A maker of wafer inspection machines needs a cassette loader stage, the left-hand one of two. An operator sets down an open cassette of 25 wafers of 200 mm. The stage turns it 90° (anticlockwise from above) to face the robot, and later back. It reports that a cassette is there, and that it has reached either end position.

The cassette is to SEMI E1, crossbar down: bar 12.7 mm wide, side rails 166 mm apart, two rear runners 112 mm apart. The machine's layout puts the bar's middle 25 mm behind the swivel axis and 19 mm to its right, looking out through the open side.

The machine offers three M6 levelling posts on a 91 mm pitch circle round that axis, one two-phase stepper driver (6 V, 1.2 A a phase) and 5 V for sensors, but no compressed air.

The stage works in filtered, falling air and is wiped with isopropanol and water. Wear debris must stay below the wafers, and static must drain to earth. Staff must be able to change the cassette sensor on the machine with both hands free.

The maker mills, turns and assembles. Nearby firms supply castings, mouldings, extrusions, sheet metal, welding, grinding, springs, coatings, circuit boards and cables.

| Target | Value |
|---|---|
| Yearly volume | 150 |
| Time for 90° | 5 s at most |
| Return to each station | within 0.1° |
| Adjustment of each station, on the finished stage | at least 1° each way |
| Nearest machine wall | 190 mm from swivel axis |
| Height above / depth below post tops | 85 / 100 mm at most |
| Mass, empty | 5.5 kg at most |
| Full cassette | 2 kg |
| Hand leaning anywhere on top | 100 N, no lasting set |
| Steady push at platform edge if blocked | 30 N at most |
| Force to sense a cassette | 2 N at most |
| Cost, parts and assembly | €2,000 at most |

---

**What the turning platform must bear**

The cassette weighs 20 N. I expect the turning parts to weigh about 33 N. The hand is the hard case: 100 N at the platform's farthest edge, 180 mm from the axis, tilts it with 18 N m. Turning is easy by comparison; I estimate 0.2 N m for a gentle swing.

**Motor below, weight on its own bearings**

A 15:1 gear motor on the given driver is 86 mm long. Above the post tops it would use up the 85 mm by itself, so it hangs between the posts.

The simplest layout bolts the platform to the gearhead's shaft. A gearhead of this size allows about 30 N along its shaft, and platform and cassette weigh 53 N before anyone leans on them. A crossed-roller ring would carry everything in one piece, but the cost aim favours two standard 6808 ball bearings, 40 x 52 x 7 mm. Their middles are 13.5 mm apart, so the hand loads each with 18 N m / 13.5 mm = 1.3 kN, under half the static rating of about 4 kN.

A Ø129 x 9 mm motor plate is the fixed frame. The bearing housing stands on one face and the gearhead hangs from the other. An Oldham coupling with an acetal cross joins shaft and platform and passes torque only.

**Stations set by stops, not by steps**

One motor step turns the platform 1.8° / 15 = 0.12°. Counting steps would almost do, but gearhead and coupling may have up to 4.2° of backlash and wind-up (an estimate). So a Ø6 mm pin on the platform runs between two fixed stops, and the motor goes on for another 5° and keeps the pin pressed home.

Each stop is an eccentric with 1.5 mm of throw at about 54 mm radius, which moves its station by 1.5° each way. It is turned and locked from the motor's side. A flag darkens a slotted switch 0.4° before each stop. The switch brackets slide round the plate's rim, so they can follow the stops.

**A clutch between motor and stop**

Stalled, the motor would put 0.6 N m x 15 x 0.81 = 7.3 N m through a gearhead rated for 3 N m. At the platform's nearest edge, 92 mm from the axis, that is 79 N against the 30 N allowed. The driver's current is the machine's, so the limit has to be mechanical.

Four disc springs press two phenolic linings with 131 N: 2 x 0.3 x 131 N x 18.7 mm = 1.5 N m. The running motor gives 2.4 N m, so it slips the clutch without losing steps. Friction varies, so each unit is measured and trimmed with shims to 1.2 to 1.6 N m. Pin and flag sit on the platform's side of the clutch, and a slip loses no setting.

The clutch lies inside the drive disc that clamps the platform to the spindle, so it needs no housing of its own.

**A platform that opens**

A screwed-on top would have to be lifted off and held by its cable while the sensor is changed. I hinge the top instead: a milled tray, under the cassette plate, turns on a bent sheet pan and opens 35°. It rests on three points, two hinge bushes and an adjustable ball-tipped stud that levels the cassette.

A stay would need a hand to set it. One hinge pivot therefore carries a friction pack: 2 x 0.2 x 790 N x 6.8 mm = 2.1 N m, against about 1.6 N m from the empty tray. Bronze rubs on stainless steel, and keys keep the aluminium out of it. A ring nut between pan and tray wall sets the friction.

A 100 N push on the rear edge, 39 mm behind the hinge, gives 3.9 N m. Weight and friction hold an empty tray with about 3.7 N m, so without a latch its front may lift and the top give way under the hand. A stainless M5 stud at the front therefore holds the shut tray down to the pan. Its foot, 14 x 6 mm, passes through a slot in the pan. A screwdriver, put through a hole in the cassette plate, sets the foot across the slot by a quarter turn. The hinge is 176 mm away, so the latch carries 22 N at most. Half turns of 0.4 mm fit it to the tray's level and leave at most 0.5 mm of lift. A nylon patch on its thread keeps it from turning by itself. The model shows it open.

The tray's wall reaches 1 mm past the pan's flat sheet, and all rubbing parts of the swivel lie below the wafers.

**Holding and sensing the cassette**

The rear runners enter two funnelled acetal blocks. The crossbar then drops between stainless pins with 13 mm of room for its 12.7 mm. Four pins stand inside the side rails and a fifth outside one of them.

The bar presses a lever that moves a flag into a third slotted switch. The lever's toe stands 1.4 mm proud. Spring and toe are both 13 mm from its pin, so the force is the spring's: 0.32 N/mm x 3.9 mm = 1.2 N.

The cassette plate's farthest corner would sweep 199 mm from the axis and hit the machine's wall. Rounded to R45, it sweeps 180 mm.

**Processes for 150 a year**

Moulds or dies would serve only 150 sets a year, and most faces need cutting anyway. Cassette plate, tray, cross rib and sensor brackets are milled from 6061. Motor plate, bearing housing and drive disc are turned first, so that their fits run true. Bearing housing and lock nut stay bare; the visible aluminium is anodised, with seats, threads and earth contacts masked.

The Ø200 drum under the pan hides stops, flag and cable loop, and stiffens the pan. Turned from solid it would start as 3.2 kg of aluminium and end near 0.2 kg. I roll it from a 3 mm laser-cut strip of 5052 and weld it to the 2.5 mm pan at eight feet.

**Bought parts**

Gear motor, bearings, wave washer, disc springs, shoulder screw, switches, cable clips, dowels and stainless screws are bought. The interface board feeds and reads the three switches. An earth wire runs to the pan, and a strap crosses the hinge to the tray's cross rib.

**Order of assembly**

1. Clamp the coupling hub to the gearhead's shaft and bolt the gear motor to the motor plate.
2. Build spindle, bearings and housing as a unit and screw it on. Add stops, sensors and board.
3. Fit stop dog, flag, cross rib and hinge to the welded pan, and lay its harness.
4. Stack the clutch in the drive disc, clamp the pan to the spindle with it, and measure the slip torque.
5. Connect the harness. Fit tray and cassette plate.
6. Set hinge friction, level, latch, stops and sensors, in that order.

**Check against the brief**

- Volume, 150 a year: met; no piece made here needs a mould or die of its own.
- 90° in 5 s: met; 95° at 30°/s takes 3.2 s, plus ramps, which may last 1.8 s each.
- Return within 0.1°: to be tested.
- Station adjustment: met, 1.5° each way where 1° is asked.
- Wall at 190 mm: met, 180 mm swept.
- Height and depth: met, 73 and 86 mm against 85 and 100 mm.
- Mass: met, 4.4 to 4.7 kg by estimate; the limit is 5.5 kg.
- 2 kg cassette: met; it goes to the spindle bearings, not to the gearhead. Its 20 N, 31 mm from the axis, load each by under 50 N.
- 100 N hand: to be tested. Over the far hinge pivot I estimate 44 MPa in a drum foot and 1.7 mm of sink; the outermost edge is worse. Before release the stress there must be worked out against welded 5052's yield, about 65 MPa; above it, the feet must widen.
- Push when blocked: met at the highest setting. 1.6 N m breaks away near 1.9 N m, which is 21 N at 92 mm, below the 30 N.
- Sensing force: met, 1.2 N of the 2 N allowed.
- Sensor change with free hands: met, with the cassette taken off and the latch opened first; friction set to at least 2.1 N m holds the tray's 1.6 N m.
- Static to earth, and wear debris below the wafers: to be tested.
- Wiping with isopropanol and water: met; anodised aluminium, stainless steel, acetal and nylon stand both.
- Cassette place and posts: met; the bar's middle lies 25 mm behind the axis and 19 mm to its right, the three M6 holes on a 91 mm circle.
- €2,000: not costed; parts and assembly time still have to be priced. Ball bearings, rolled drum and tool-free processes serve it.

Weak spots, still open:

- The friction values of clutch and hinge are handbook figures, so both need setting by measurement, and the hinge again as it wears. A wear test must give the interval.
- Friction can also hold the tray just short of shut. It must be pressed home and latched after service; unlatched, the top may give way under a hand on its rear edge. The latch must be changed to close by itself, or get a switch that reports it open.

design.py (build123d, millimetres) builds the pieces and their assembly, and ends with product, the parts list, where each made piece names the folder of its shop programs. Its other words: bodies: what moves as one, the first standing still; joins: how the copies of a body hold; joints: a tree, each at 0 in the pose drawn; after: joints that move first; holds_by: the pair that keeps a setting, or hand, or load; flexible: thin and springy; stops: copies that meet at the end of a range; couples: gears, screws, belts and cables; springs: their two ends; order: each copy with the way it comes from, and how far; show: about six seconds of the product at work; stands: false if it is held, hung or bolted down; mounted: what a wall, door or bench holds; part_of: the larger machine; carries: the load of its use; yearly: how many are made in a year; spec: the ratings, loads, sizes and flows of such a product; drives: what moves each axis; tools: tool points with their payload; unit: two parts of one bought reducer or screw; harnesses: wires and cables with their ends, holds and runs, cut to length; tolerances: datums, sizes and fits that matter, by piece. Part 1 of 3:

FILE: design.py
"""Left-hand loader stage for one open 200 mm wafer cassette. It lies on its cassette face: in service +z points down."""
import math

from build123d import *


# Cassette plate and tray share one outline; x and y count from the middle of the drum
FRONT_X, BACK_X, HALF_WIDTH = -111, 121, 122  # the cassette opens toward FRONT_X
CORNER_R, SWING_R = 3, 45  # the corner farthest from the swivel axis is cut back
FACE_Z, SEAM_Z, RIM_Z = 3, 14, 38
EDGE_BREAK, LEAD_IN = 0.3, 0.5

# Cassette plate
LIP_X, LIP_Y, LIP_W, LIP_L, LIP_R = -110, 3.5, 6, 208, 1
NEST_Z, NEST_R = 6, 10  # the cassette's rails stand on the floor of the nest
NEST_SIDE = [(LIP_X + LIP_W, 118), (40, 118), (85, 78), (116, 78)]
BAR_X, BAR_ROOM = 6, 13  # for the 12.7 mm crossbar of a SEMI E1 cassette
RAIL_Y, RAIL_ROOM = 83, 4  # its side rails
PIN_D, PIN_SEAT_D, PIN_L, PIN_NOSE, PIN_LEAD_IN, PIN_GRIP = 6, 4, 13, 3, 1, 0.02
RUNNER_X, RUNNER_Y = 100, 56
RUNNER_L, RUNNER_W, RUNNER_SLOT, RUNNER_END, RUNNER_FUNNEL, RUNNER_SCREW_Y = 24, 32, 6, 8, 2.5, 11
PLATE_SCREW_Y, PLATE_DOWEL_Y = 72, 10
PLATE_SCREW_Z, COUNTERBORE_D = 10.5, 8
BUTTON_X, BUTTON_Z, BUTTON_D, BUTTON_H, BUTTON_R = (-41, 37.5), 11.5, 8, 4.5, 0.6
BUTTON_STEM_D, BUTTON_STEM_L, BUTTON_GRIP, BUTTON_HOLE_DEEP = 3, 7, 0.1, 8
BUTTON_RINGS, BUTTON_RING_PITCH, BUTTON_GROOVE_W, BUTTON_GROOVE_D = 2, 2, 0.9, 2.6

# Tray
WALL, FLOOR_Z, POCKET_R, FLOOR_R = 3, 17, 9.5, 3
LEDGE_X, LEDGE_L, LEDGE_Z = -86, 180, 23  # along the front wall
WALL_HOLE_X, WALL_HOLE_Z, DRIFT_HOLE_AT = (55, 67.5), 24.5, (46, -26)
REST_X, REST_D, REST_H, REST_R, REST_TIP_R, REST_TIP_H, REST_THREAD_L = -94, 8, 7, 1.5, 2.5, 1.5, 13
REST_SLOT_W, REST_SLOT_DEEP = 0.8, 1.6
LATCH_Y, LATCH_L, LATCH_THREAD_L, LATCH_GAP, LATCH_ROOM = -60, 23, 12, 0.5, 2  # in line with the rest stud, with the same thread and slot
LATCH_FOOT_L, LATCH_FOOT_W, LATCH_FOOT_T = 14, 6, 2.5

# Cross rib
RIB_X, RIB_W, RIB_L, RIB_H = 54, 34, 188, 13.5
RIB_NOTCH_AT, RIB_NOTCH_D = (53, -29), 25
LEAD_POCKET_X, LEAD_POCKET_W = 72, 20
LEAD_POCKET_Z, LEAD_POCKET_R, LEAD_GROOVE_W, LEAD_GROOVE_DEEP = 19, 3.5, 6.5, 9.5
RIB_SCREW_Y, BOND_Y, BOND_Z = 56, -8, 22

# Cassette lever, under the slot in the tray's floor; its own sizes count from its pin
LEVER_X, LEVER_Y, LEVER_T, LEVER_SWING = -7, 26, 1.5, 8
LEVER_TAIL, LEVER_HUB, LEVER_KNEE, LEVER_FLAG, LEVER_TIP = 20, 3.5, 35, 48, 57
LEVER_BACK, LEVER_FLAG_H, TOE_W, TOE_PROUD, NIB_R = 4, 7.5, 5, 1.4, 1.2
LEVER_SLOT_W, LEVER_SLOT_X, LEVER_GROOVE_Z = 4, (-12, 52), 8.5
LEVER_PIN_L, LEVER_PIN_PLAY = 24, 0.1
SPRING_D, SPRING_WIRE, SPRING_COILS, SPRING_FITTED, SPRING_FREE = 4.5, 0.3, 3, 4, 6.5
SPRING_ARM, SPRING_SEAT_D = 13, 5

# Slotted optical switches, in the same case in all three places
FORK_W, FORK_T, FORK_H, FORK_GAP, FORK_DEEP = 14, 7, 10, 3, 7
WIDE_FORK_GAP = 5  # of the two that the flag swings through
EAR_PITCH, EAR_T = 21, 2.5
SHROUD_X, SHROUD_W, SHROUD_H, SHROUD_R, SHROUD_WALL, SHROUD_DEEP = 4, 6, 3.5, 0.8, 0.5, 4.5  # takes a Hirose DF11 housing of 2 x 2
CASSETTE_SENSOR_Z = 22.5

# Base pan and drum
PAN_Z, PAN_T, PAN_BEND_R, PAN_DEEP = 37, 2.5, 2.5, 17
PAN_FRONT_X, PAN_BACK_X, PAN_FLAT, PAN_NOSE_R = -102, 101, 100, 11
PAN_HOLE_AT, PAN_HOLE_D = (46, -26), 44
GROMMET_HOLE_D, GROMMET_BORE, GROMMET_D, GROMMET_LIP, GROMMET_R = 16, 13, 19, 1.5, 1  # the cassette sensor's plug passes through it
DRUM_D, DRUM_H = 200, 35
DRUM_T, DRUM_TAB_W = 3, 5
DRUM_FEET, DRUM_FOOT_W, DRUM_FOOT_H = 8, 9, 0.7
PLUG_ANGLE, PLUG_Z, PLUG_HEAD_D, PLUG_HEAD_H, PLUG_RIM_H = -36, 48, 18.5, 1.5, 0.8
PLUG_HOLE_D, PLUG_PLAY, PLUG_L, PLUG_WALL, PLUG_BARB, PLUG_FINGERS, PLUG_SLOT_W = 16, 0.1, 7, 1, 0.4, 6, 1.8
EARTH_AT = (13, 88)
EARTH_LUG_ANGLES = (-15, -50)

# Hinge: the pan's flanges turn on two pivots in the ends of the cross rib
HINGE_X, HINGE_Z = 82, 25.5
HINGE_OPEN, HINGE_BOSS_W, HINGE_BOSS_R, HINGE_FLOAT = 35, 12, 8.5, 0.8
PIVOT_D, PIVOT_L, PIVOT_THREAD_L, PIVOT_NECK_L, PIVOT_HEAD_D, PIVOT_HEAD_H = 6, 16, 9.5, 2.4, 10, 4.5  # ISO 7379
PIVOT_SEAT_D, PIVOT_SEAT_L, PIVOT_TAP_L, PIVOT_PLAY = 6.02, 9, 11.5, 0.03  # the sunk shoulder takes the prying of the open tray
BUSH_D, BUSH_L, BUSH_FLANGE_T, BUSH_BEVEL, BUSH_GRIP = 7.5, 2.4, 2.7, 1.5, 0.03

# Friction pivot: 2 dry faces x 0.2 x 790 N x 6.8 mm = 2.1 N m. Its nut is set for 2.1 to 2.5 N m:
# over the empty tray's 1.6 N m, and under the 3.1 N m that seat it with a cassette on
FRICTION_D, FRICTION_BORE, FRICTION_RELIEF, FRICTION_WASHER_T, WEAR_WASHER_T = 16, 11, 0.5, 2.5, 2
KEY_PIN_R, KEY_PIN_PROUD = 6, 1.4
HINGE_SPRING, HINGE_SPRINGS, HINGE_SPRING_H = (8.2, 16, 0.9), 3, 1.05  # bore, outside, thickness; in series
STUD_M, STUD_PITCH, STUD_END_L, STUD_THREAD_L, STUD_SUNK, STUD_SEAT_L, STUD_GAP = 8, 0.75, 10, 6.5, 17, 18, 0.7
KEYHOLE_L, KEYHOLE_R = 8.1, 1.3
CROSS_PIN_D, CROSS_PIN_L, CROSS_PIN_WALL, CROSS_PIN_SLIT, CROSS_PIN_DEEP = 2.5, 12, 0.5, 0.3, 13  # ISO 8752
RING_NUT_D, RING_NUT_H, HOOK_SLOTS, HOOK_SLOT_W, HOOK_SLOT_DEEP = 14, 5, 4, 3, 1.6  # for a hook spanner 12 to 14
TIPPED_SCREW_L, BRASS_TIP_D, BRASS_TIP_L = 4, 1.4, 0.7

# Swivel; radii and angles count from its axis
AXIS_X, AXIS_Y = -19, 19
SWIVEL, SWIVEL_SPEED = 90, 30
DISC_D, DISC_T, DISC_SCREW_R, DISC_SCREW_COUNT, DISC_SCREW_L = 88, 9.5, 28.5, 3, 16
MOTOR_PLATE_D, MOTOR_PLATE_T, MOUNT_Z, MOUNT_HOLE_R, MOUNT_HOLE_COUNT = 129, 9, 73, 45.5, 3
SPIGOT_H, RECESS_D, RECESS_DEEP, RIM_SCREW_Z = 1.5, 48.5, 5.5, 4
BEARING_BORE, BEARING_D, BEARING_W, INNER_RING_D, OUTER_RING_D = 40, 52, 7, 44, 48.5  # 6808
SPACER_L, WAVES, WAVE_H, WAVE_T, WAVE_BORE, WAVE_D = 6.5, 3, 2.4, 0.6, 45, 51.6
SPINDLE_FLANGE_D, SPINDLE_FLANGE_T, SHOULDER_H, SPINDLE_BORE, SPINDLE_L = 68, 4, 0.5, 28, 31.5
RUN_OUT_D, RUN_OUT_W, PILOT_D, PILOT_H = 39.5, 1.1, 46, 4
LOCK_NUT_D, LOCK_NUT_H, LOCK_PITCH, LOCK_LEAD_IN, RELIEF_W = 47, 6, 1, 0.7, 2
SPANNER_SLOTS, SPANNER_SLOT_W, SPANNER_SLOT_H, LOCK_SCREW_L = 4, 4, 1.5, 3
HOUSING_D, HOUSING_FLANGE_D, HOUSING_FLANGE_T, HOUSING_SCREW_R, HOUSING_SCREW_COUNT, HOUSING_Z = 62, 84, 3.5, 38.5, 6, 42
COUPLING_D, TENON_W, TENON_H, CROSS_WEB, COUPLING_GAP, HUB_L = 23, 6, 5, 3, 0.8, 23  # a gap on each side of the web
COUPLING_ANGLE, CROSS_BORE, HUB_SCREW_Z, HUB_SCREW_L = -38, 13, 5, 8
TENON_PLAY, FLANK_BAND = 0.06, 0.01  # the play takes the bands of all four flanks and the warm acetal's growth
HUB_NOSE_D, HUB_NOSE_L, HUB_SLOT_R = 11, 6, 5.3  # the last to the centres of the slots' inner ends
CLAMP_SLIT, CLAMP_X, CLAMP_Z, CLAMP_SEAT_Y, CLAMP_SEAT_D, CLAMP_SCREW_L = 1, -7, (10.5, 18.5), 3, 6, 10  # in the coupling hub
SLIP, RING_PLAY, CUT_PLAY = 0.04, 0.02, 0.3  # play of machined pilots; of the sliding bearing; of pins and tabs in laser-cut holes

# Slip clutch inside the drive disc: 2 linings x 0.3 x 131 N x 18.7 mm = 1.5 N m. Shims of 0 to 1 in all trim it to 1.2 to 1.6 N m,
# well under the running motor's 2.4 N m and the gearhead's 3 N m
LINING_BORE, LINING_D, LINING_T, LINING_PLAY, LINING_STEP, LINING_LEAD_IN = 33, 42, 1, 0.3, 0.7, 0.7
CLUTCH_Z, CLUTCH_D, CLUTCH_T, CLUTCH_H, CLUTCH_ROOM_DEEP = 33, 41.5, 2, 8, 5
PRESSURE_T, PRESSURE_EAR_W, PRESSURE_SPAN = 1.5, 8, 56
CLUTCH_SPRING, CLUTCH_SPRINGS, CLUTCH_SPRING_H = (8.2, 16, 0.4), 4, 0.65  # bore, outside, thickness; in series
SHIM_BORE, SHIM_D, SHIM_T = 12, 18, 0.5
GUIDE_D, GUIDE_H, GUIDE_FOOT_T, GUIDE_HOLE_D, GUIDE_SEAT_D = 8, 9, 0.9, 8.3, 18.25

# Gear motor
FRAME, FRAME_R, FRAME_CHAMFER, FRAME_BOLT_CIRCLE, SHAFT_OFFSET = 60, 4, 0.4, 70, 10
GEAR_RATIO, GEARHEAD_L = 15, 30
BOSS_D, BOSS_H, SHAFT_D, SHAFT_L, FLAT_L, FLAT_ACROSS = 24, 3, 8, 32, 12, 7
MOTOR_D, MOTOR_L, MOTOR_R, MOTOR_FLANGE_T, MOTOR_SEAMS, MOTOR_SEAM_W = 57, 56, 1, 7, (17, 39), 0.8
PINION_D, PINION_L, ROTOR_L, OUTPUT_HUB_D, MOTOR_CAP_D, TIE_SCREW_R = 6, 13, 50, 12, 19, 23.5
BUSHING_W, BUSHING_H, BUSHING_T, BUSHING_PROUD, BUSHING_Z = 11, 18, 5, 3, 44.5
BUSHING_R, BUSHING_EDGE_R, BUSHING_MOUTH, BUSHING_THROAT, BUSHING_FLARE = 1.5, 0.7, (15, 7.5), (8, 6), 3
MOTOR_LEAD_PITCH = 1.7
KNURLS, KNURL_W = 20, 0.3  # on the heads of its four screws

# Stops, flag and position sensors
# The stops are the stations: the host runs 5 degrees on into the clutch, and the holding motor keeps the pin pressed on the stop
STOP_ANGLE, STOP_R, STOP_PIN_D, STOP_PIN_L = 173, 54, 6, 16
DOG_W, DOG_T, DOG_SCREW_Y, DOG_SCREW_L, DOG_DOWEL_AT = 14, 6, 53, 8, (-3, 32)  # from the stop pin
STOP_D, STOP_H, STOP_NOSE_D, STOP_NOSE_L, STOP_THROW = 14, 10, 10, 9.5, 1.5
STOP_SHANK_L, STOP_THREAD_L, STOP_SLOT_W, STOP_SLOT_DEEP = 10.5, 6, 1.5, 1.5
STOP_HOLE_D, STOP_SEAT_D, STOP_SEAT_DEEP = 6.1, 18, 2.5  # the nut's seat takes a ring spanner
FLAG_ANGLE, FLAG_R, FLAG_W, FLAG_T, FLAG_H = 290, 63.5, 8, 1, 18.5
FLAG_SCREW_R, FLAG_SCREW_PITCH, FLAG_SCREW_Y, FLAG_FOOT = 96.5, 11, -20.5, (12, 35, 2)
FLAG_DOWEL_R = 70.5  # close behind the blade, it keeps the blade on the sensors' circle
TRIP_ANGLE = 0.4  # the flag's edge cuts each beam so far before the stop
CARRIER_T, CARRIER_ARM, CARRIER_WINDOW = 4, [(-14, 3.5), (-1.5, 7), (9, 7), (14, 3.5)], (6.8, 7.8, 1.5)  # from the sensor's slot
CARRIER_WALL, CARRIER_LEDGE, CARRIER_ANGLE, CARRIER_ARC = 3, (-3.5, 3.5), 14, 15  # the wall's middle lies so many degrees beyond the sensor
CARRIER_SCREW_ARC, CARRIER_SLOT_L = 7, 12

# Interface board and cable holds
BOARD_T, BOARD_INNER_R, BOARD_DRUM_GAP, BOARD_ANGLES, BOARD_CORNER_R, BOARD_HOLE_D = 1.6, 67, 3, (204, 267), 2, 3.2
STANDOFFS, STANDOFF_L = [(74, 216), (78, 233), (74, 262)], 12  # radius, angle
SOCKETS = {"J1": (-47, -56, -20), "J2": (-36, -75, -20), "J3": (-62.5, -63, -48), "J4": (-85, -16, 208), "J5": (-52.5, -72, -36)}  # x, y, angle
BRACKET_T, BRACKET_R, BRACKET_W, BRACKET_ARM_W, BRACKET_SCREWS = 3, 63, 10, 9, [(59, 218), (59, 250), (59, 260)]
CLIP_W, CLIP_T, CLIP_REACH, LOOP_D, TRUNK_D = 8, 1, 8, 4, 5
TRUNK_CLIP_ANGLE = 220
PLATE_CLIP_ANGLE = 5  # on the motor plate's rim; the slack loop rolls between this clip and the next
PAN_CLIP_AT, PAN_CLIP_ANGLE = (49, 40), 220
HINGE_CLIP_AT, HINGE_CLIP_ANGLE = (76, 10), 270  # keeps the cable down, clear of the home sensor

# Metric threads
SMALL_M = 3  # housing, hub clamp, sensors, brackets, clips, cross rib and runner blocks
PLATE_M, DISC_M, FRAME_M, HUB_M = 4, 4, 4, 4
REST_M, DOG_M, PIVOT_M, MOUNT_M, STOP_M = 5, 5, 5, 6, 6

# Fasteners by thread: pitch, clearance hole, hex key, cap head, nut across flats
PITCH = {3: 0.5, 4: 0.7, 5: 0.8, 6: 1}
CLEAR = {3: 3.4, 4: 4.5, 5: 5.5}
KEY = {3: 2.5, 4: 3, 5: 4}
CAP_HEAD = {3: 5.5, 4: 7, 5: 8.5}
NUT_FLATS = {3: 5.5, 5: 8, 6: 10}
WASHER, LOCK_WASHER = (3.2, 7), (4.1, 7.6)  # bore, outside
SINK_D, WASHER_T, LOCK_WASHER_T, NUT_H, LUG_T = 6.72, 0.5, 0.9, 2.4, 0.8
DOWEL_D, DOWEL_L, DISC_DOWEL_L, DOWEL_PLAY, DOWEL_FLOAT = 3, 8, 12, 0.03, 0.5
SMALL_DOWEL_D, SMALL_DOWEL_L = 2.5, 6  # the flag's dowel and the hinge's key pins
SEAT_GRIP = 0.02  # seats of pressed dowels and of the fixed bearing are so much under size
REAM_STOCK, REAM_RUN_OUT = 0.2, 0.6  # a reamed hole is drilled so much smaller and deeper
BLIND_THREAD, DEEP_THREAD = 6, 7  # blind threads in the motor plate; elsewhere

# Levels and places that follow from the sizes
DOWEL_SEAT_D, SMALL_SEAT_D, SLIDING_SEAT_D = DOWEL_D - SEAT_GRIP, SMALL_DOWEL_D - SEAT_GRIP, BEARING_D + RING_PLAY
PAN_UNDER_Z = PAN_Z - PAN_T
PAN_OUTSIDE = PAN_FLAT + PAN_BEND_R + PAN_T
DISC_Z, DISC_SEAT_DEEP = PAN_UNDER_Z - DISC_T, DISC_DOWEL_L / 2 + 0.5
UNDER_Z = MOUNT_Z - MOTOR_PLATE_T
MOTOR_Z = MOUNT_Z + GEARHEAD_L
SEAT_Z = SPINDLE_FLANGE_T + SHOULDER_H  # on the spindle
LOWER_BEARING_Z = PAN_Z + SEAT_Z
SPACER_Z = LOWER_BEARING_Z + BEARING_W
UPPER_BEARING_Z = SPACER_Z + SPACER_L
LOCK_NUT_Z = UPPER_BEARING_Z + BEARING_W
RELIEF_Z = LOCK_NUT_Z - PAN_Z - SHOULDER_H  # on the spindle; the upper bearing overhangs its seat
SHOULDER_D, SPACER_BORE = INNER_RING_D - 0.5, BEARING_BORE + 0.1
LINING_Z = (CLUTCH_Z - LINING_T, CLUTCH_Z + CLUTCH_T)
PRESSURE_Z = LINING_Z[0] - PRESSURE_T
CLUTCH_SPRING_Z = PRESSURE_Z - CLUTCH_SPRINGS * CLUTCH_SPRING_H
GUIDE_Z = CLUTCH_SPRING_Z - GUIDE_FOOT_T
SHIM_Z = GUIDE_Z - SHIM_T
LINING_SEAT_Z = LINING_Z[1] + LINING_T - PAN_Z  # on the spindle
CROSS_Z = CLUTCH_Z + CLUTCH_H + COUPLING_GAP
HUB_Z = CROSS_Z + CROSS_WEB + COUPLING_GAP
HUB_FLOOR_Z = MOUNT_Z - SHAFT_L - HUB_Z  # in the coupling hub, where the shaft's tip stands
FLAG_FOOT_Y = (FLAG_W - FLAG_FOOT[1]) / 2
STOP_BEYOND = 2 * math.degrees(math.asin((STOP_PIN_D + STOP_NOSE_D) / (4 * STOP_R)))
SENSOR_BEYOND = math.degrees(math.atan(FLAG_W / 2 / FLAG_R)) - TRIP_ANGLE
BRACKET_Z = UNDER_Z - BRACKET_T
BOARD_Z = BRACKET_Z - STANDOFF_L - BOARD_T
HINGE_BOSS_Y = [PAN_OUTSIDE - PAN_T - BUSH_FLANGE_T - room for room in (HINGE_FLOAT, WEAR_WASHER_T)]  # the first end floats, the second locates the tray
FRICTION_WASHER_Y = PAN_OUTSIDE + WEAR_WASHER_T
HINGE_SPRING_Y = FRICTION_WASHER_Y + FRICTION_WASHER_T
RING_NUT_Y = HINGE_SPRING_Y + HINGE_SPRINGS * HINGE_SPRING_H
STUD_SHOULDER = FRICTION_WASHER_Y + STUD_GAP - HINGE_BOSS_Y[1]  # from the cross rib's end
STUD_END = STUD_SHOULDER + STUD_END_L
LEVER_Z = SEAM_Z - (DOWEL_D + LEVER_PIN_PLAY) / 2
TAIL_DROP = (LEVER_Z - LEVER_GROOVE_Z - LEVER_TAIL * math.sin(math.radians(LEVER_SWING))) / math.cos(math.radians(LEVER_SWING))
SPRING_AT = (LEVER_X - SPRING_ARM, LEVER_Y, LEVER_Z - TAIL_DROP - SPRING_FITTED)

UP = (Align.CENTER, Align.CENTER, Align.MIN)
DOWN = (Align.CENTER, Align.CENTER, Align.MAX)
SIDES = (-1, 1)
FLIP = Rot(180, 0, 0)
AXIS = Pos(AXIS_X, AXIS_Y)


def polar(radius, angle):
    return radius * math.cos(math.radians(angle)), radius * math.sin(math.radians(angle))


def bolt_circle(radius, count, start):
    return [polar(radius, start + 360 * k / count) for k in range(count)]


def stations(angle, beyond):
    """Just past both ends of the way of what stands at that angle: home, then facing the robot."""
    return [Rot(Z=angle + beyond), Rot(Z=angle - SWIVEL - beyond)]


def in_series(count, height):
    """Places of disc springs, every other one turned over; the first one bears with its rim."""
    return [Pos(Z=(k + 1) * height) * FLIP if k % 2 else Pos(Z=k * height) for k in range(count)]


PIN_PLACES = [(BAR_X + i * (BAR_ROOM + PIN_D) / 2, j * (RAIL_Y - (RAIL_ROOM + PIN_D) / 2)) for i in SIDES for j in SIDES]
PIN_PLACES += [(BAR_X, -RAIL_Y - (RAIL_ROOM + PIN_D) / 2)]
LEVER_GROOVE = [(LEVER_X + x, LEVER_Y) for x in (-LEVER_TAIL, LEVER_TIP)], LEVER_SLOT_W, SEAM_Z - LEVER_GROOVE_Z  # end centres, width, depth
LEVER_PIN_SEAT = [(LEVER_X, LEVER_Y + side * (LEVER_PIN_L - 1) / 2) for side in SIDES], DOWEL_D + LEVER_PIN_PLAY, 2 * (SEAM_Z - LEVER_Z)
TOE_OPENING = [(BAR_X + side * (TOE_W + 1) / 2, LEVER_Y) for side in SIDES], LEVER_SLOT_W, SEAM_Z - NEST_Z
FLAG_OPENING = [(x - side * LEVER_SLOT_W / 2, LEVER_Y) for x, side in zip(LEVER_SLOT_X, SIDES)]
BUTTONS = [Pos(x, -HALF_WIDTH, BUTTON_Z) * Rot(X=90) for x in BUTTON_X]
BUTTON_GROOVES = [BUTTON_RING_PITCH * (k + 1) for k in range(BUTTON_RINGS)]  # from the stem's tip to each groove's far flank
WALL_HOLES = [Pos(x, HALF_WIDTH, WALL_HOLE_Z - SEAM_Z) * Rot(X=-90) for x in WALL_HOLE_X]  # in the tray
RIB_SENSOR_THREADS = [Pos(0, LEVER_Y + side * EAR_PITCH / 2, CASSETTE_SENSOR_Z - FLOOR_Z) * Rot(Y=-90) for side in SIDES]  # in the cross rib
LEAD_GROOVE_AT = (RIB_W / 2, LEVER_Y + SHROUD_X)  # in the cross rib
RUNNER_SCREWS = [(RUNNER_X, i * RUNNER_Y + j * RUNNER_SCREW_Y) for i in SIDES for j in SIDES]
PLATE_SCREWS = [(x, side * PLATE_SCREW_Y) for x in (REST_X, RIB_X + RIB_W / 2) for side in SIDES]
RIB_SCREWS = [(RIB_X + RIB_W / 2, side * RIB_SCREW_Y) for side in SIDES]
PLATE_DOWELS = [(BAR_X, side * PLATE_DOWEL_Y) for side in SIDES]
FRAME_HOLES = bolt_circle(FRAME_BOLT_CIRCLE / 2, 4, 45)
DISC_SCREWS = bolt_circle(DISC_SCREW_R, DISC_SCREW_COUNT, 180)
MOUNT_HOLES = bolt_circle(MOUNT_HOLE_R, MOUNT_HOLE_COUNT, -90)
HOUSING_SCREWS = bolt_circle(HOUSING_SCREW_R, HOUSING_SCREW_COUNT, 0)
EAR_SEAT = [(0, side * (PRESSURE_SPAN - PRESSURE_EAR_W) / 2) for side in SIDES], PRESSURE_EAR_W  # in the drive disc
DRUM_TABS = [Rot(Z=360 * (k + 0.5) / DRUM_FEET) * Pos((DRUM_D - DRUM_T) / 2, 0) for k in range(DRUM_FEET)]
STOPS = [station * Pos(STOP_R - STOP_THROW, 0) for station in stations(STOP_ANGLE, STOP_BEYOND)]
FLAG = AXIS * Rot(Z=FLAG_ANGLE)
FLAG_SCREWS = [FLAG * Pos(FLAG_SCREW_R, FLAG_SCREW_Y + side * FLAG_SCREW_PITCH / 2) for side in SIDES]
FLAG_DOWEL = FLAG * Pos(FLAG_DOWEL_R, 0)
CARRIERS = stations(FLAG_ANGLE, SENSOR_BEYOND + CARRIER_ANGLE)
SENSOR_SEAT = Rot(Z=-CARRIER_ANGLE) * Pos(FLAG_R, 0)  # in the home sensor's bracket
RIM = Pos(MOTOR_PLATE_D / 2, 0, RIM_SCREW_Z) * Rot(Y=90)  # in the motor plate; z points outward
CARRIER_SCREWS = [carrier * Rot(Z=side * CARRIER_SCREW_ARC / 2) * RIM for carrier in CARRIERS for side in SIDES]
PLATE_CLIP_SCREW = Rot(Z=PLATE_CLIP_ANGLE) * RIM
GEARHEAD_SCREWS = [(x, y + SHAFT_OFFSET) for x, y in FRAME_HOLES]
UNDERSIDE_SCREWS = HOUSING_SCREWS + [polar(*at) for at in BRACKET_SCREWS]
MOTOR_PLATE = AXIS * Pos(Z=UNDER_Z)
POSITION_SENSORS = [MOTOR_PLATE * station * Pos(FLAG_R, 0, -CARRIER_T) * FLIP for station in stations(FLAG_ANGLE, SENSOR_BEYOND)]
CASSETTE_SENSOR = Pos(RIB_X, LEVER_Y, CASSETTE_SENSOR_Z) * Rot(Y=-90) * Rot(Z=90)
DOG = AXIS * Rot(Z=STOP_ANGLE) * Pos(STOP_R, 0)
COUPLING = AXIS * Rot(Z=COUPLING_ANGLE)
HUB = COUPLING * Pos(Z=HUB_Z)
HUB_THREAD = Pos(COUPLING_D / 2, 0, HUB_SCREW_Z) * Rot(Y=90)  # in the coupling hub
CLAMP_SEATS = [Pos(CLAMP_X, CLAMP_SEAT_Y, z) * Rot(X=-90) for z in CLAMP_Z]  # in the coupling hub
LOCK_SCREW_WAY = Rot(Z=180 / SPANNER_SLOTS) * Pos(Z=(SHOULDER_H + LOCK_NUT_H) / 2) * Rot(Y=90)  # in the lock nut
MOTOR = AXIS * Pos(0, SHAFT_OFFSET, MOTOR_Z)
BUSHING = Pos(0, -MOTOR_D / 2 - BUSHING_PROUD, BUSHING_Z) * Rot(X=90)  # on the motor
PLUG = Rot(Z=PLUG_ANGLE) * Pos(DRUM_D / 2, 0, PLUG_Z) * Rot(Y=90)
LEVER = Pos(LEVER_X, LEVER_Y, LEVER_Z) * Rot(X=90)
RIB = Pos(RIB_X, 0, FLOOR_Z)
BOND = Pos(RIB_X + RIB_W, BOND_Y, BOND_Z) * Rot(Y=90)
EARTH_LUGS = [Pos(*EARTH_AT, PAN_Z + NUT_H + k * (LUG_T + NUT_H)) * Rot(Z=angle) for k, angle in enumerate(EARTH_LUG_ANGLES)]  # each under its own nut
HINGE_ENDS = [Pos(HINGE_X, 0, HINGE_Z) * Rot(X=-90 * side) for side in SIDES]  # z points outward
PIVOTS = [end * Pos(Z=y) for end, y in zip(HINGE_ENDS, HINGE_BOSS_Y)]
BUSH_SEATS = [Pos(Z=-PAN_Z) * end * Pos(Z=PAN_OUTSIDE) for end in HINGE_ENDS]  # in the pan
FRICTION_END = HINGE_ENDS[1]
WEAR_WASHERS = [PIVOTS[1] * Rot(Z=-90), FRICTION_END * Pos(Z=PAN_OUTSIDE)]  # on the cross rib, on the pan
KEY_PINS = [washer * Pos(-KEY_PIN_R, 0) for washer in WEAR_WASHERS]
KEY_NOTCH = -FRICTION_D / 2, DOWEL_FLOAT - KEY_PIN_R, SMALL_DOWEL_D + DOWEL_PLAY  # in a wear washer or bush: x of its mouth and inner centre, width
CROSS_PIN = Pos(HINGE_X - RIB_X, HINGE_BOSS_Y[1] - CROSS_PIN_DEEP, RIB_H)  # in the cross rib
RING_NUT = FRICTION_END * Pos(Z=RING_NUT_Y)
RING_NUT_WAYS = [Pos(Z=RING_NUT_H / 2) * Rot(X=-90 * side) for side in SIDES]  # in the friction nut; z points outward
BOARD_HOLES = [AXIS * Pos(*polar(*at)) for at in STANDOFFS]
TRUNK_CLIP = BOARD_HOLES[1] * Pos(Z=UNDER_Z) * Rot(Z=TRUNK_CLIP_ANGLE)
PLATE_CLIP = MOTOR_PLATE * PLATE_CLIP_SCREW
CLIP_HOLES = [AXIS * Pos(*polar(*at)) for at in (PAN_CLIP_AT, HINGE_CLIP_AT)]
PAN_CLIPS = [CLIP_HOLES[0] * Pos(Z=PAN_Z + NUT_H) * Rot(Z=PAN_CLIP_ANGLE), CLIP_HOLES[1] * Pos(Z=PAN_Z) * Rot(Z=HINGE_CLIP_ANGLE)]


def blind_hole(d, depth):
    Cylinder(d / 2, depth, align=DOWN, mode=Mode.SUBTRACT)


def tapped_hole(d, depth):
    """A blind thread; the tap drill goes two pitches further."""
    blind_hole(d, depth)
    blind_hole(d - PITCH[d], depth + 2 * PITCH[d])


def relief_d(d, pitch):
    """The groove in which an outside thread ends."""
    return d - 1.5 * pitch


def pilot_d(d):
    """The drill that goes before a reamer."""
    return round(d - REAM_STOCK, 1)


def reamed_hole(d, depth):
    blind_hole(d, depth)
    blind_hole(pilot_d(d), depth + REAM_RUN_OUT)


def long_hole(ends, width):
    with BuildSketch() as slot:
        SlotCenterPoint((Vector(ends[0]) + Vector(ends[1])) / 2, ends[1], width)
    return slot.sketch


def key_notch():
    mouth_x, turn_x, width = KEY_NOTCH
    return long_hole([(mouth_x, 0), (turn_x, 0)], width)


def platform_outline(inset, corner_r):
    with BuildSketch() as outline:
        with Locations(((FRONT_X + BACK_X) / 2, 0)):
            Rectangle(BACK_X - FRONT_X - 2 * inset, 2 * (HALF_WIDTH - inset))
        corners = outline.vertices().sort_by_distance((BACK_X, -HALF_WIDTH, 0))
        fillet(corners[1:], corner_r)
        fillet(outline.vertices().sort_by_distance((BACK_X, -HALF_WIDTH, 0))[0], SWING_R - inset)
    return outline.sketch


def rims(part, d, z):
    """The circular edges of that diameter at that height."""
    return [e for e in part.edges().filter_by(GeomType.CIRCLE) if abs(e.radius - d / 2) < 0.001 and abs(e.arc_center.Z - z) < 0.001]


# ---------------------------------------------------------------- cassette plate

def make_cassette_plate():
    with BuildPart() as plate:
        with BuildSketch(Plane.XY.offset(FACE_Z)):
            add(platform_outline(0, CORNER_R))
        extrude(amount=SEAM_Z - FACE_Z)
        chamfer(plate.edges().filter_by(Plane.XY), EDGE_BREAK)
        with BuildSketch():  # lip before the cassette's open side
            with Locations((LIP_X + LIP_W / 2, LIP_Y)):
                RectangleRounded(LIP_W, LIP_L, LIP_R)
        extrude(amount=FACE_Z)
        chamfer(plate.edges().group_by(Axis.Z)[0], EDGE_BREAK)
        with BuildSketch(Plane.XY.offset(FACE_Z)) as nest:
            Polygon(*[(x, -y) for x, y in NEST_SIDE], *NEST_SIDE[::-1], align=None)
            fillet(nest.vertices(), NEST_R)
        extrude(amount=NEST_Z - FACE_Z, mode=Mode.SUBTRACT)
        for ends, width, depth in (LEVER_GROOVE, LEVER_PIN_SEAT, TOE_OPENING):  # the tray closes the pin's seat
            with BuildSketch(Plane.XY.offset(SEAM_Z)):
                add(long_hole(ends, width))
            extrude(amount=-depth, mode=Mode.SUBTRACT)
        with Locations(Plane.XY.offset(SEAM_Z)):
            with Locations(SPRING_AT[:2]):
                blind_hole(SPRING_SEAT_D, SEAM_Z - SPRING_AT[2])
            with Locations(*PIN_PLACES):
                Hole(PIN_SEAT_D / 2)
            with Locations((REST_X, 0), (REST_X, LATCH_Y)):  # a screwdriver reaches the rest stud and the latch
                Hole(PIN_D / 2)
            with Locations(*PLATE_DOWELS):
                Hole(DOWEL_SEAT_D / 2)
            with Locations(*RUNNER_SCREWS):
                Hole(SMALL_M / 2)
        with Locations(*[Pos(x, y, NEST_Z) * FLIP for x, y in PLATE_SCREWS]):
            CounterBoreHole(CLEAR[PLATE_M] / 2, COUNTERBORE_D / 2, PLATE_SCREW_Z - NEST_Z)
        with Locations(*BUTTONS):
            reamed_hole(BUTTON_STEM_D, BUTTON_HOLE_DEEP)
    return plate.part


def make_locating_pin():
    head_r, shank_r = PIN_D / 2, (PIN_SEAT_D + PIN_GRIP) / 2
    with BuildPart() as pin:
        with BuildSketch(Plane.XZ):  # the cone leads the cassette in; the shoulder sets the pin's height
            Polygon((0, 0), (head_r / 2, 0), (head_r, PIN_NOSE), (head_r, NEST_Z), (shank_r, NEST_Z), (shank_r, PIN_L - PIN_LEAD_IN),
                    (shank_r - EDGE_BREAK, PIN_L), (0, PIN_L), align=None)
        revolve(axis=Axis.Z)
    return pin.part


def make_runner_block():
    with BuildPart() as block:
        with BuildSketch():
            RectangleRounded(RUNNER_L, RUNNER_W, CORNER_R)
            with Locations((RUNNER_END - RUNNER_L, 0)):
                SlotOverall(2 * RUNNER_L, RUNNER_SLOT, mode=Mode.SUBTRACT)
        extrude(amount=NEST_Z)
        mouth = block.edges().group_by(Axis.Z)[0].filter_by(lambda e: abs(e.center().Y) <= RUNNER_SLOT and e.center().X < RUNNER_END + 1)
        chamfer(mouth, RUNNER_FUNNEL)
        with Locations(*[Pos(0, side * RUNNER_SCREW_Y) * FLIP for side in SIDES]):
            CounterSinkHole(CLEAR[SMALL_M] / 2, SINK_D / 2, counter_sink_angle=90)
    return block.part


def make_bumper_button():
    with BuildPart() as button:
        Cylinder(BUTTON_D / 2, BUTTON_H, align=UP)
        fillet(rims(button, BUTTON_D, BUTTON_H), BUTTON_R)
        Cylinder((BUTTON_STEM_D + BUTTON_GRIP) / 2, BUTTON_STEM_L, align=DOWN)
        chamfer(button.edges().sort_by(Axis.Z)[0], LEAD_IN)
        with Locations(*[(0, 0, far - BUTTON_GROOVE_W - BUTTON_STEM_L) for far in BUTTON_GROOVES]):  # the rings between the grooves grip the seat
            add(ring(BUTTON_GROOVE_D, BUTTON_D, BUTTON_GROOVE_W), mode=Mode.SUBTRACT)
    return button.part


def make_cassette_lever():
    """Lies flat; y is the product's z. The crossbar presses the toe, and the flag rises into the cassette sensor."""
    toe_x, toe_y, tail_top = BAR_X - LEVER_X, NEST_Z - TOE_PROUD - LEVER_Z, SEAM_Z - LEVER_Z
    with BuildPart() as lever:
        with BuildSketch():
            Polygon((-LEVER_TAIL, tail_top), (-LEVER_TAIL, -TAIL_DROP), (-2 * LEVER_HUB, -TAIL_DROP), (-LEVER_HUB / 2, -LEVER_HUB),
                    (LEVER_KNEE, -LEVER_HUB), (LEVER_TIP, -LEVER_HUB / 2), (LEVER_TIP, LEVER_FLAG_H), (LEVER_FLAG, LEVER_FLAG_H),
                    (LEVER_KNEE, LEVER_BACK), (-LEVER_HUB / 2, LEVER_BACK), (-LEVER_HUB, tail_top), align=None)
            with Locations((toe_x, toe_y / 2)):
                SlotOverall(-toe_y, TOE_W, rotation=90)
            with Locations((-SPRING_ARM, -TAIL_DROP)):  # nib inside the spring
                Circle(NIB_R)
            Circle(DOWEL_SEAT_D / 2, mode=Mode.SUBTRACT)
        extrude(amount=LEVER_T)
    return lever.part


def make_lever_spring():
    return ring(SPRING_D - 2 * SPRING_WIRE, SPRING_D, SPRING_FITTED)


# ---------------------------------------------------------------- tray and hinge

def tray_pocket(outline, z):
    with BuildPart() as pocket:
        extrude(Pos(Z=z - SEAM_Z) * outline, amount=RIM_Z - z)
        fillet(pocket.edges().group_by(Axis.Z)[0], FLOOR_R)
    return pocket.part


def make_tray():
    height = RIM_Z - SEAM_Z
    with BuildSketch() as floor:  # leaves a ledge for the rest stud and the front screws
        add(platform_outline(WALL, POCKET_R))
        with Locations((FRONT_X, 0)):
            RectangleRounded(2 * (LEDGE_X - FRONT_X), LEDGE_L, CORNER_R, mode=Mode.SUBTRACT)
        fillet(floor.vertices().group_by(Axis.X)[0].sort_by(Axis.Y)[1:3], POCKET_R)
    with BuildPart() as tray:
        extrude(platform_outline(0, CORNER_R), amount=height)
        chamfer(tray.edges().filter_by(Plane.XY), EDGE_BREAK)
        add(tray_pocket(platform_outline(WALL, POCKET_R), LEDGE_Z), mode=Mode.SUBTRACT)
        add(tray_pocket(floor.sketch, FLOOR_Z), mode=Mode.SUBTRACT)
        chamfer(tray.faces().sort_by(Axis.Z)[-1].inner_wires()[0].edges(), EDGE_BREAK)
        with BuildSketch():
            add(long_hole(FLAG_OPENING, LEVER_SLOT_W))
            with Locations(PLATE_DOWELS[1]):
                SlotCenterToCenter(DOWEL_FLOAT, DOWEL_D + DOWEL_PLAY, rotation=90)
        extrude(amount=height, mode=Mode.SUBTRACT)
        with Locations((REST_X, 0), (REST_X, LATCH_Y)):
            Hole(REST_M / 2)
        with Locations(*PLATE_SCREWS[:2]):
            Hole(PLATE_M / 2)
        with Locations(*PLATE_SCREWS[2:], DRIFT_HOLE_AT):  # a drift in the last pushes off the cassette plate with its dowels
            Hole(CLEAR[PLATE_M] / 2)
        with Locations(PLATE_DOWELS[0]):
            Hole((DOWEL_D + DOWEL_PLAY) / 2)
        with Locations(*[Pos(x, y) * FLIP for x, y in RIB_SCREWS]):
            CounterSinkHole(CLEAR[SMALL_M] / 2, SINK_D / 2, counter_sink_angle=90)
        with Locations(*WALL_HOLES):
            blind_hole(CLEAR[SMALL_M], WALL)
    return tray.part


def lead_pocket():
    """In the cross rib; it runs out at the back."""
    with BuildSketch() as pocket:
        with Locations((LEAD_POCKET_X - RIB_X, LEVER_Y)):
            RectangleRounded(RIB_X + RIB_W - LEAD_POCKET_X + 2 * LEAD_POCKET_R, LEAD_POCKET_W, LEAD_POCKET_R, align=(Align.MIN, Align.CENTER))
    return pocket.sketch


def rib_outline():
    boss_x, ramp = RIB_W - HINGE_BOSS_W, HINGE_BOSS_W / 2
    ends = [[(0, side * RIB_L / 2), (boss_x - ramp, side * RIB_L / 2), (boss_x, side * y), (RIB_W, side * y)] for side, y in zip(SIDES, HINGE_BOSS_Y)]
    with BuildSketch() as plan:
        Polygon(*ends[0], *ends[1][::-1], align=None)
        fillet(plan.vertices().group_by(Axis.X)[1], HINGE_BOSS_R)
        with Locations(Pos(-RIB_X, 0) * Pos(RIB_NOTCH_AT)):
            Circle(RIB_NOTCH_D / 2, mode=Mode.SUBTRACT)
    return plan.sketch


def make_cross_rib():
    """The tray's half of the hinge. It carries the cassette sensor, whose leads leave it on the hinge axis."""
    with BuildPart() as rib:
        extrude(rib_outline(), amount=RIB_H)
        with BuildSketch(Plane.XY.offset(LEAD_POCKET_Z - FLOOR_Z)):
            add(lead_pocket())
        extrude(amount=RIB_H, mode=Mode.SUBTRACT)
        with Locations((-RIB_X, 0)):
            with Locations(*PLATE_SCREWS[2:]):
                Hole(PLATE_M / 2)
            with Locations(*[Pos(x, y) * FLIP for x, y in RIB_SCREWS]):
                tapped_hole(SMALL_M, DEEP_THREAD)
        with Locations(*RIB_SENSOR_THREADS, RIB.inverse() * BOND):
            tapped_hole(SMALL_M, DEEP_THREAD)
        with Locations(LEAD_GROOVE_AT):  # the tray closes it
            Box(RIB_W, LEAD_GROOVE_W, LEAD_GROOVE_DEEP, align=UP, mode=Mode.SUBTRACT)
        with Locations(RIB.inverse() * PIVOTS[0]):
            blind_hole(PIVOT_SEAT_D, PIVOT_SEAT_L)
            tapped_hole(PIVOT_M, PIVOT_SEAT_L + PIVOT_TAP_L)
        with Locations(RIB.inverse() * PIVOTS[1]):
            reamed_hole(PIVOT_SEAT_D, STUD_SEAT_L)
        with Locations(RIB.inverse() * KEY_PINS[0]):
            reamed_hole(SMALL_SEAT_D, SMALL_DOWEL_L - KEY_PIN_PROUD)
        with Locations(CROSS_PIN):
            Hole(CROSS_PIN_D / 2)
    return rib.part


def make_rest_stud():
    """With the two hinge bushes it carries the tray on three points; turning it levels the cassette."""
    body_h = REST_H - REST_TIP_H
    with BuildPart() as stud:
        Cylinder(REST_D / 2, body_h, align=UP)
        fillet(rims(stud, REST_D, body_h), REST_R)
        with Locations((0, 0, REST_H - REST_TIP_R)):
            Sphere(REST_TIP_R)
        Cylinder(REST_M / 2, REST_THREAD_L, align=DOWN)
        chamfer(rims(stud, REST_M, -REST_THREAD_L), LEAD_IN)
        with Locations((0, 0, -RELIEF_W)):
            add(ring(relief_d(REST_M, PITCH[REST_M]), REST_M, RELIEF_W), mode=Mode.SUBTRACT)
        with Locations((0, 0, -REST_THREAD_L)):  # screwdriver slot
            Box(REST_D, REST_SLOT_W, REST_SLOT_DEEP, align=UP, mode=Mode.SUBTRACT)
    return stud.part


def make_latch_stud():
    """Drawn open, its foot along the pan's slot. A quarter turn sets the foot across the slot, and it holds the shut tray down."""
    with BuildPart() as latch:
        Cylinder(LATCH_FOOT_L / 2, LATCH_FOOT_T, align=UP)
        Box(2 * LATCH_FOOT_L, LATCH_FOOT_W, LATCH_FOOT_T, align=UP, mode=Mode.INTERSECT)
        Cylinder(REST_M / 2, LATCH_L, align=DOWN)
        chamfer(rims(latch, REST_M, -LATCH_L), LEAD_IN)
        with Locations((0, 0, -LATCH_L)):  # the screwdriver slot lies along the foot and shows its place
            Box(REST_D, REST_SLOT_W, REST_SLOT_DEEP, align=UP, mode=Mode.SUBTRACT)
    return latch.part


def make_hinge_bush():
    """At the friction pivot its flange is the inner friction face, and a key pin in the pan holds it."""
    with BuildPart() as bush:
        Cylinder(FRICTION_D / 2, BUSH_FLANGE_T, align=UP)
        chamfer(rims(bush, FRICTION_D, 0), BUSH_BEVEL)  # clears the pan's bend
        Cylinder((BUSH_D + BUSH_GRIP) / 2, BUSH_L, align=DOWN)
        Hole((PIVOT_D + PIVOT_PLAY) / 2)
        with Locations((0, 0, BUSH_FLANGE_T)):  # only the outer ring rubs
            blind_hole(FRICTION_BORE, FRICTION_RELIEF)
        chamfer(rims(bush, BUSH_D + BUSH_GRIP, -BUSH_L), EDGE_BREAK)
        extrude(key_notch(), amount=BUSH_FLANGE_T, mode=Mode.SUBTRACT)
    return bush.part


def make_wear_washer():
    """Keyed to the aluminium behind it, so that bronze rubs on steel only."""
    with BuildPart() as washer:
        add(ring(PIVOT_D + PIVOT_PLAY, FRICTION_D, WEAR_WASHER_T))
        extrude(key_notch(), amount=WEAR_WASHER_T, mode=Mode.SUBTRACT)
    return washer.part

def make_friction_washer():
    """The outer friction face. It slides on the pivot's flats and turns with the tray, so no torque reaches springs or nut."""
    with BuildPart() as washer:
        with BuildSketch():
            Circle(FRICTION_D / 2)
            RectangleRounded(PIVOT_D + PIVOT_PLAY, KEYHOLE_L, KEYHOLE_R, mode=Mode.SUBTRACT)
        extrude(amount=FRICTION_WASHER_T)
        with Locations(FLIP):
            blind_hole(FRICTION_BORE, FRICTION_RELIEF)
    return washer.part


def make_friction_pivot():
    """Its origin lies in the end of the cross rib, where a cross pin takes the springs' pull and the washer's torque."""
    with BuildPart() as pivot:
        with Locations((0, 0, STUD_SHOULDER)):
            Cylinder(STUD_M / 2, STUD_END_L, align=UP)
            chamfer(rims(pivot, STUD_M, STUD_END), LEAD_IN)
            Box(PIVOT_D, 2 * STUD_M, STUD_END_L, align=UP, mode=Mode.INTERSECT)
            Cylinder(PIVOT_D / 2, STUD_SHOULDER + STUD_SUNK, align=DOWN)
        chamfer(rims(pivot, PIVOT_D, -STUD_SUNK), LEAD_IN)
        with Locations(Pos(Z=-CROSS_PIN_DEEP) * Rot(X=90)):
            Hole(CROSS_PIN_D / 2)
    return pivot.part


def make_friction_nut():
    """A hook spanner reaches it between pan and tray wall on the finished stage; the set screw goes in the hole that then faces the opening."""
    with BuildPart() as nut:
        with BuildSketch():
            Circle(RING_NUT_D / 2)
            with PolarLocations(RING_NUT_D / 2, HOOK_SLOTS, start_angle=180 / HOOK_SLOTS):
                Rectangle(2 * HOOK_SLOT_DEEP, HOOK_SLOT_W, mode=Mode.SUBTRACT)
        extrude(amount=RING_NUT_H)
        Hole(STUD_M / 2)
        with Locations(*[place * Pos(Z=RING_NUT_D / 2) for place in RING_NUT_WAYS]):
            blind_hole(SMALL_M, RING_NUT_D / 2)
    return nut.part


# ---------------------------------------------------------------- base pan

def flange_outline():
    """The pan from the side, below its top. The sloping heel lands on the tray's floor when the hinge is open."""
    lean, axis_deep = math.radians(HINGE_OPEN), PAN_Z - HINGE_Z
    heel_x = HINGE_X + (HINGE_Z - FLOOR_Z - (PAN_DEEP - axis_deep) * math.cos(lean)) / math.sin(lean)
    heel_h = (PAN_BACK_X - heel_x) * math.tan(lean)
    with BuildSketch() as side:
        Polygon((PAN_FRONT_X, 0), (PAN_FRONT_X, -PAN_DEEP), (heel_x, -PAN_DEEP), (PAN_BACK_X, heel_h - PAN_DEEP), (PAN_BACK_X, 0), align=None)
        fillet(side.vertices().sort_by_distance((PAN_FRONT_X, -PAN_DEEP, 0))[0], PAN_NOSE_R)
    return side.sketch


def make_base_pan():
    with BuildPart() as pan:
        with BuildSketch(Plane.YZ.offset(PAN_FRONT_X)) as channel:
            Rectangle(2 * PAN_OUTSIDE, PAN_DEEP, align=(Align.CENTER, Align.MAX))
            fillet(channel.vertices().group_by(Axis.Y)[-1], PAN_BEND_R + PAN_T)
            with Locations((0, -PAN_T)):
                RectangleRounded(2 * (PAN_OUTSIDE - PAN_T), 2 * PAN_DEEP, PAN_BEND_R, align=(Align.CENTER, Align.MAX), mode=Mode.SUBTRACT)
        extrude(amount=PAN_BACK_X - PAN_FRONT_X)
        with BuildSketch(Plane.XZ):
            add(flange_outline())
        extrude(amount=HALF_WIDTH, both=True, mode=Mode.INTERSECT)
        with Locations(*BUSH_SEATS):
            blind_hole(BUSH_D, PAN_T)
        with Locations(Pos(Z=-PAN_Z) * KEY_PINS[1], FLAG_DOWEL):
            blind_hole(SMALL_SEAT_D, PAN_T)
        with Locations(PAN_HOLE_AT):
            Hole(PAN_HOLE_D / 2)
        with Locations((HINGE_X, LEVER_Y)):
            Hole(GROMMET_HOLE_D / 2)
        with Locations(EARTH_AT, *CLIP_HOLES, *FLAG_SCREWS):
            Hole(CLEAR[SMALL_M] / 2)
        with Locations(DOG * Pos(0, DOG_SCREW_Y)):
            Hole(CLEAR[DOG_M] / 2)
        with Locations(DOG * Pos(DOG_DOWEL_AT), AXIS * Pos(DISC_SCREW_R, 0)):
            Hole((DOWEL_D + CUT_PLAY) / 2)
        with Locations(*DRUM_TABS):
            Box(DRUM_T + CUT_PLAY, DRUM_TAB_W + CUT_PLAY, PAN_T, align=DOWN, mode=Mode.SUBTRACT)
        with Locations((REST_X, LATCH_Y)):  # lets the open latch through
            Box(LATCH_FOOT_W + LATCH_ROOM, LATCH_FOOT_L + LATCH_ROOM, PAN_T, align=DOWN, mode=Mode.SUBTRACT)
        with Locations(AXIS):
            Hole((PILOT_D + CUT_PLAY) / 2)
            with Locations(*DISC_SCREWS):
                Hole(CLEAR[DISC_M] / 2)
    return pan.part


def make_drum():
    """Rolled from strip; it stiffens the pan. Each foot has a tab, plug welded in its slot of the pan, and a fillet weld inside."""
    with BuildPart() as drum:
        with Locations(*DRUM_TABS):
            Box(2 * DRUM_T, DRUM_FOOT_W, DRUM_FOOT_H, align=UP)
            Box(2 * DRUM_T, DRUM_TAB_W, PAN_T, align=DOWN)
        with Locations((0, 0, DRUM_FOOT_H)):
            Cylinder(DRUM_D, DRUM_H, align=UP)
        with Locations((0, 0, -PAN_T)):
            add(ring(DRUM_D - 2 * DRUM_T, DRUM_D, PAN_T + DRUM_H), mode=Mode.INTERSECT)
        with Locations(Pos(Z=-PAN_Z) * PLUG):
            blind_hole(PLUG_HOLE_D, 2 * DRUM_T)
    return drum.part


def make_stop_dog():
    """Its origin lies under the stop pin; the stops push along its length."""
    with BuildPart() as dog:
        with BuildSketch():
            with Locations((0, DOG_SCREW_Y / 2)):
                RectangleRounded(DOG_W, DOG_SCREW_Y + DOG_W, CORNER_R)
        extrude(amount=DOG_T)
        Hole((STOP_PIN_D - SEAT_GRIP) / 2)
        with Locations((0, DOG_SCREW_Y)):
            Hole(DOG_M / 2)
        with Locations(DOG_DOWEL_AT):
            Hole(DOWEL_SEAT_D / 2)
    return dog.part


def make_sensor_flag():
    """Its origin lies under the middle of the blade."""
    reach = FLAG_SCREW_R - FLAG_R
    with BuildPart() as flag:
        with BuildSketch(Plane.XZ) as side:
            with Locations((-FLAG_T / 2, 0)):
                Rectangle(FLAG_T, FLAG_H, align=Align.MIN)
                Rectangle(reach, FLAG_T, align=Align.MIN)
            fillet(side.vertices().sort_by_distance((FLAG_T / 2, FLAG_T, 0))[0], FLAG_T)
            fillet(side.vertices().sort_by_distance((-FLAG_T / 2, 0, 0))[0], 2 * FLAG_T)
        extrude(amount=FLAG_W / 2, both=True)
        with BuildSketch():
            with Locations((reach, FLAG_FOOT_Y)):
                RectangleRounded(*FLAG_FOOT)
        extrude(amount=FLAG_T)
        with Locations(*[(reach, FLAG_SCREW_Y + side * FLAG_SCREW_PITCH / 2) for side in SIDES]):
            Hole(CLEAR[SMALL_M] / 2)
        with Locations((FLAG_DOWEL_R - FLAG_R, 0)):
            Hole((SMALL_DOWEL_D + CUT_PLAY) / 2)
    return flag.part


# ---------------------------------------------------------------- swivel

def make_motor_plate():
    """Its top face and three M6 holes take the host's levelling posts."""
    with BuildPart() as plate:
        Cylinder(MOTOR_PLATE_D / 2, MOTOR_PLATE_T, align=UP)
        Cylinder((SLIDING_SEAT_D - SLIP) / 2, SPIGOT_H, align=DOWN)
        with Locations((0, 0, RECESS_DEEP)):
            blind_hole(RECESS_D, RECESS_DEEP + SPIGOT_H)
        Hole(BOSS_D / 2)
        chamfer(rims(plate, MOTOR_PLATE_D, 0) + rims(plate, MOTOR_PLATE_D, MOTOR_PLATE_T) + rims(plate, BOSS_D, MOTOR_PLATE_T)
                + rims(plate, SLIDING_SEAT_D - SLIP, -SPIGOT_H), EDGE_BREAK)
        with Locations(*[(x, y, MOTOR_PLATE_T) for x, y in MOUNT_HOLES]):
            CounterSinkHole(MOUNT_M / 2, MOUNT_M / 2 + EDGE_BREAK, counter_sink_angle=90)
        with Locations(*GEARHEAD_SCREWS):
            Hole(FRAME_M / 2)
        with Locations(*[stop * Pos(Z=MOTOR_PLATE_T) for stop in STOPS]):
            CounterBoreHole(STOP_HOLE_D / 2, STOP_SEAT_D / 2, STOP_SEAT_DEEP)
        with Locations(*[Pos(x, y) * FLIP for x, y in UNDERSIDE_SCREWS], *CARRIER_SCREWS, PLATE_CLIP_SCREW):
            tapped_hole(SMALL_M, BLIND_THREAD)
    return plate.part


def make_bearing_housing():
    height = UNDER_Z - HOUSING_Z
    with BuildPart() as housing:
        Cylinder(HOUSING_D / 2, height, align=UP)
        with Locations((0, 0, height)):
            Cylinder(HOUSING_FLANGE_D / 2, HOUSING_FLANGE_T, align=DOWN)
            blind_hole(SLIDING_SEAT_D, UNDER_Z - UPPER_BEARING_Z + WAVE_H)
        with Locations(FLIP):
            blind_hole(BEARING_D - SEAT_GRIP, SPACER_Z - HOUSING_Z)
        Hole(OUTER_RING_D / 2)
        chamfer(rims(housing, BEARING_D - SEAT_GRIP, 0) + rims(housing, SLIDING_SEAT_D, height) + rims(housing, HOUSING_D, 0)
                + rims(housing, HOUSING_FLANGE_D, height) + rims(housing, HOUSING_FLANGE_D, height - HOUSING_FLANGE_T), EDGE_BREAK)
        with Locations(*HOUSING_SCREWS):
            Hole(CLEAR[SMALL_M] / 2)
    return housing.part
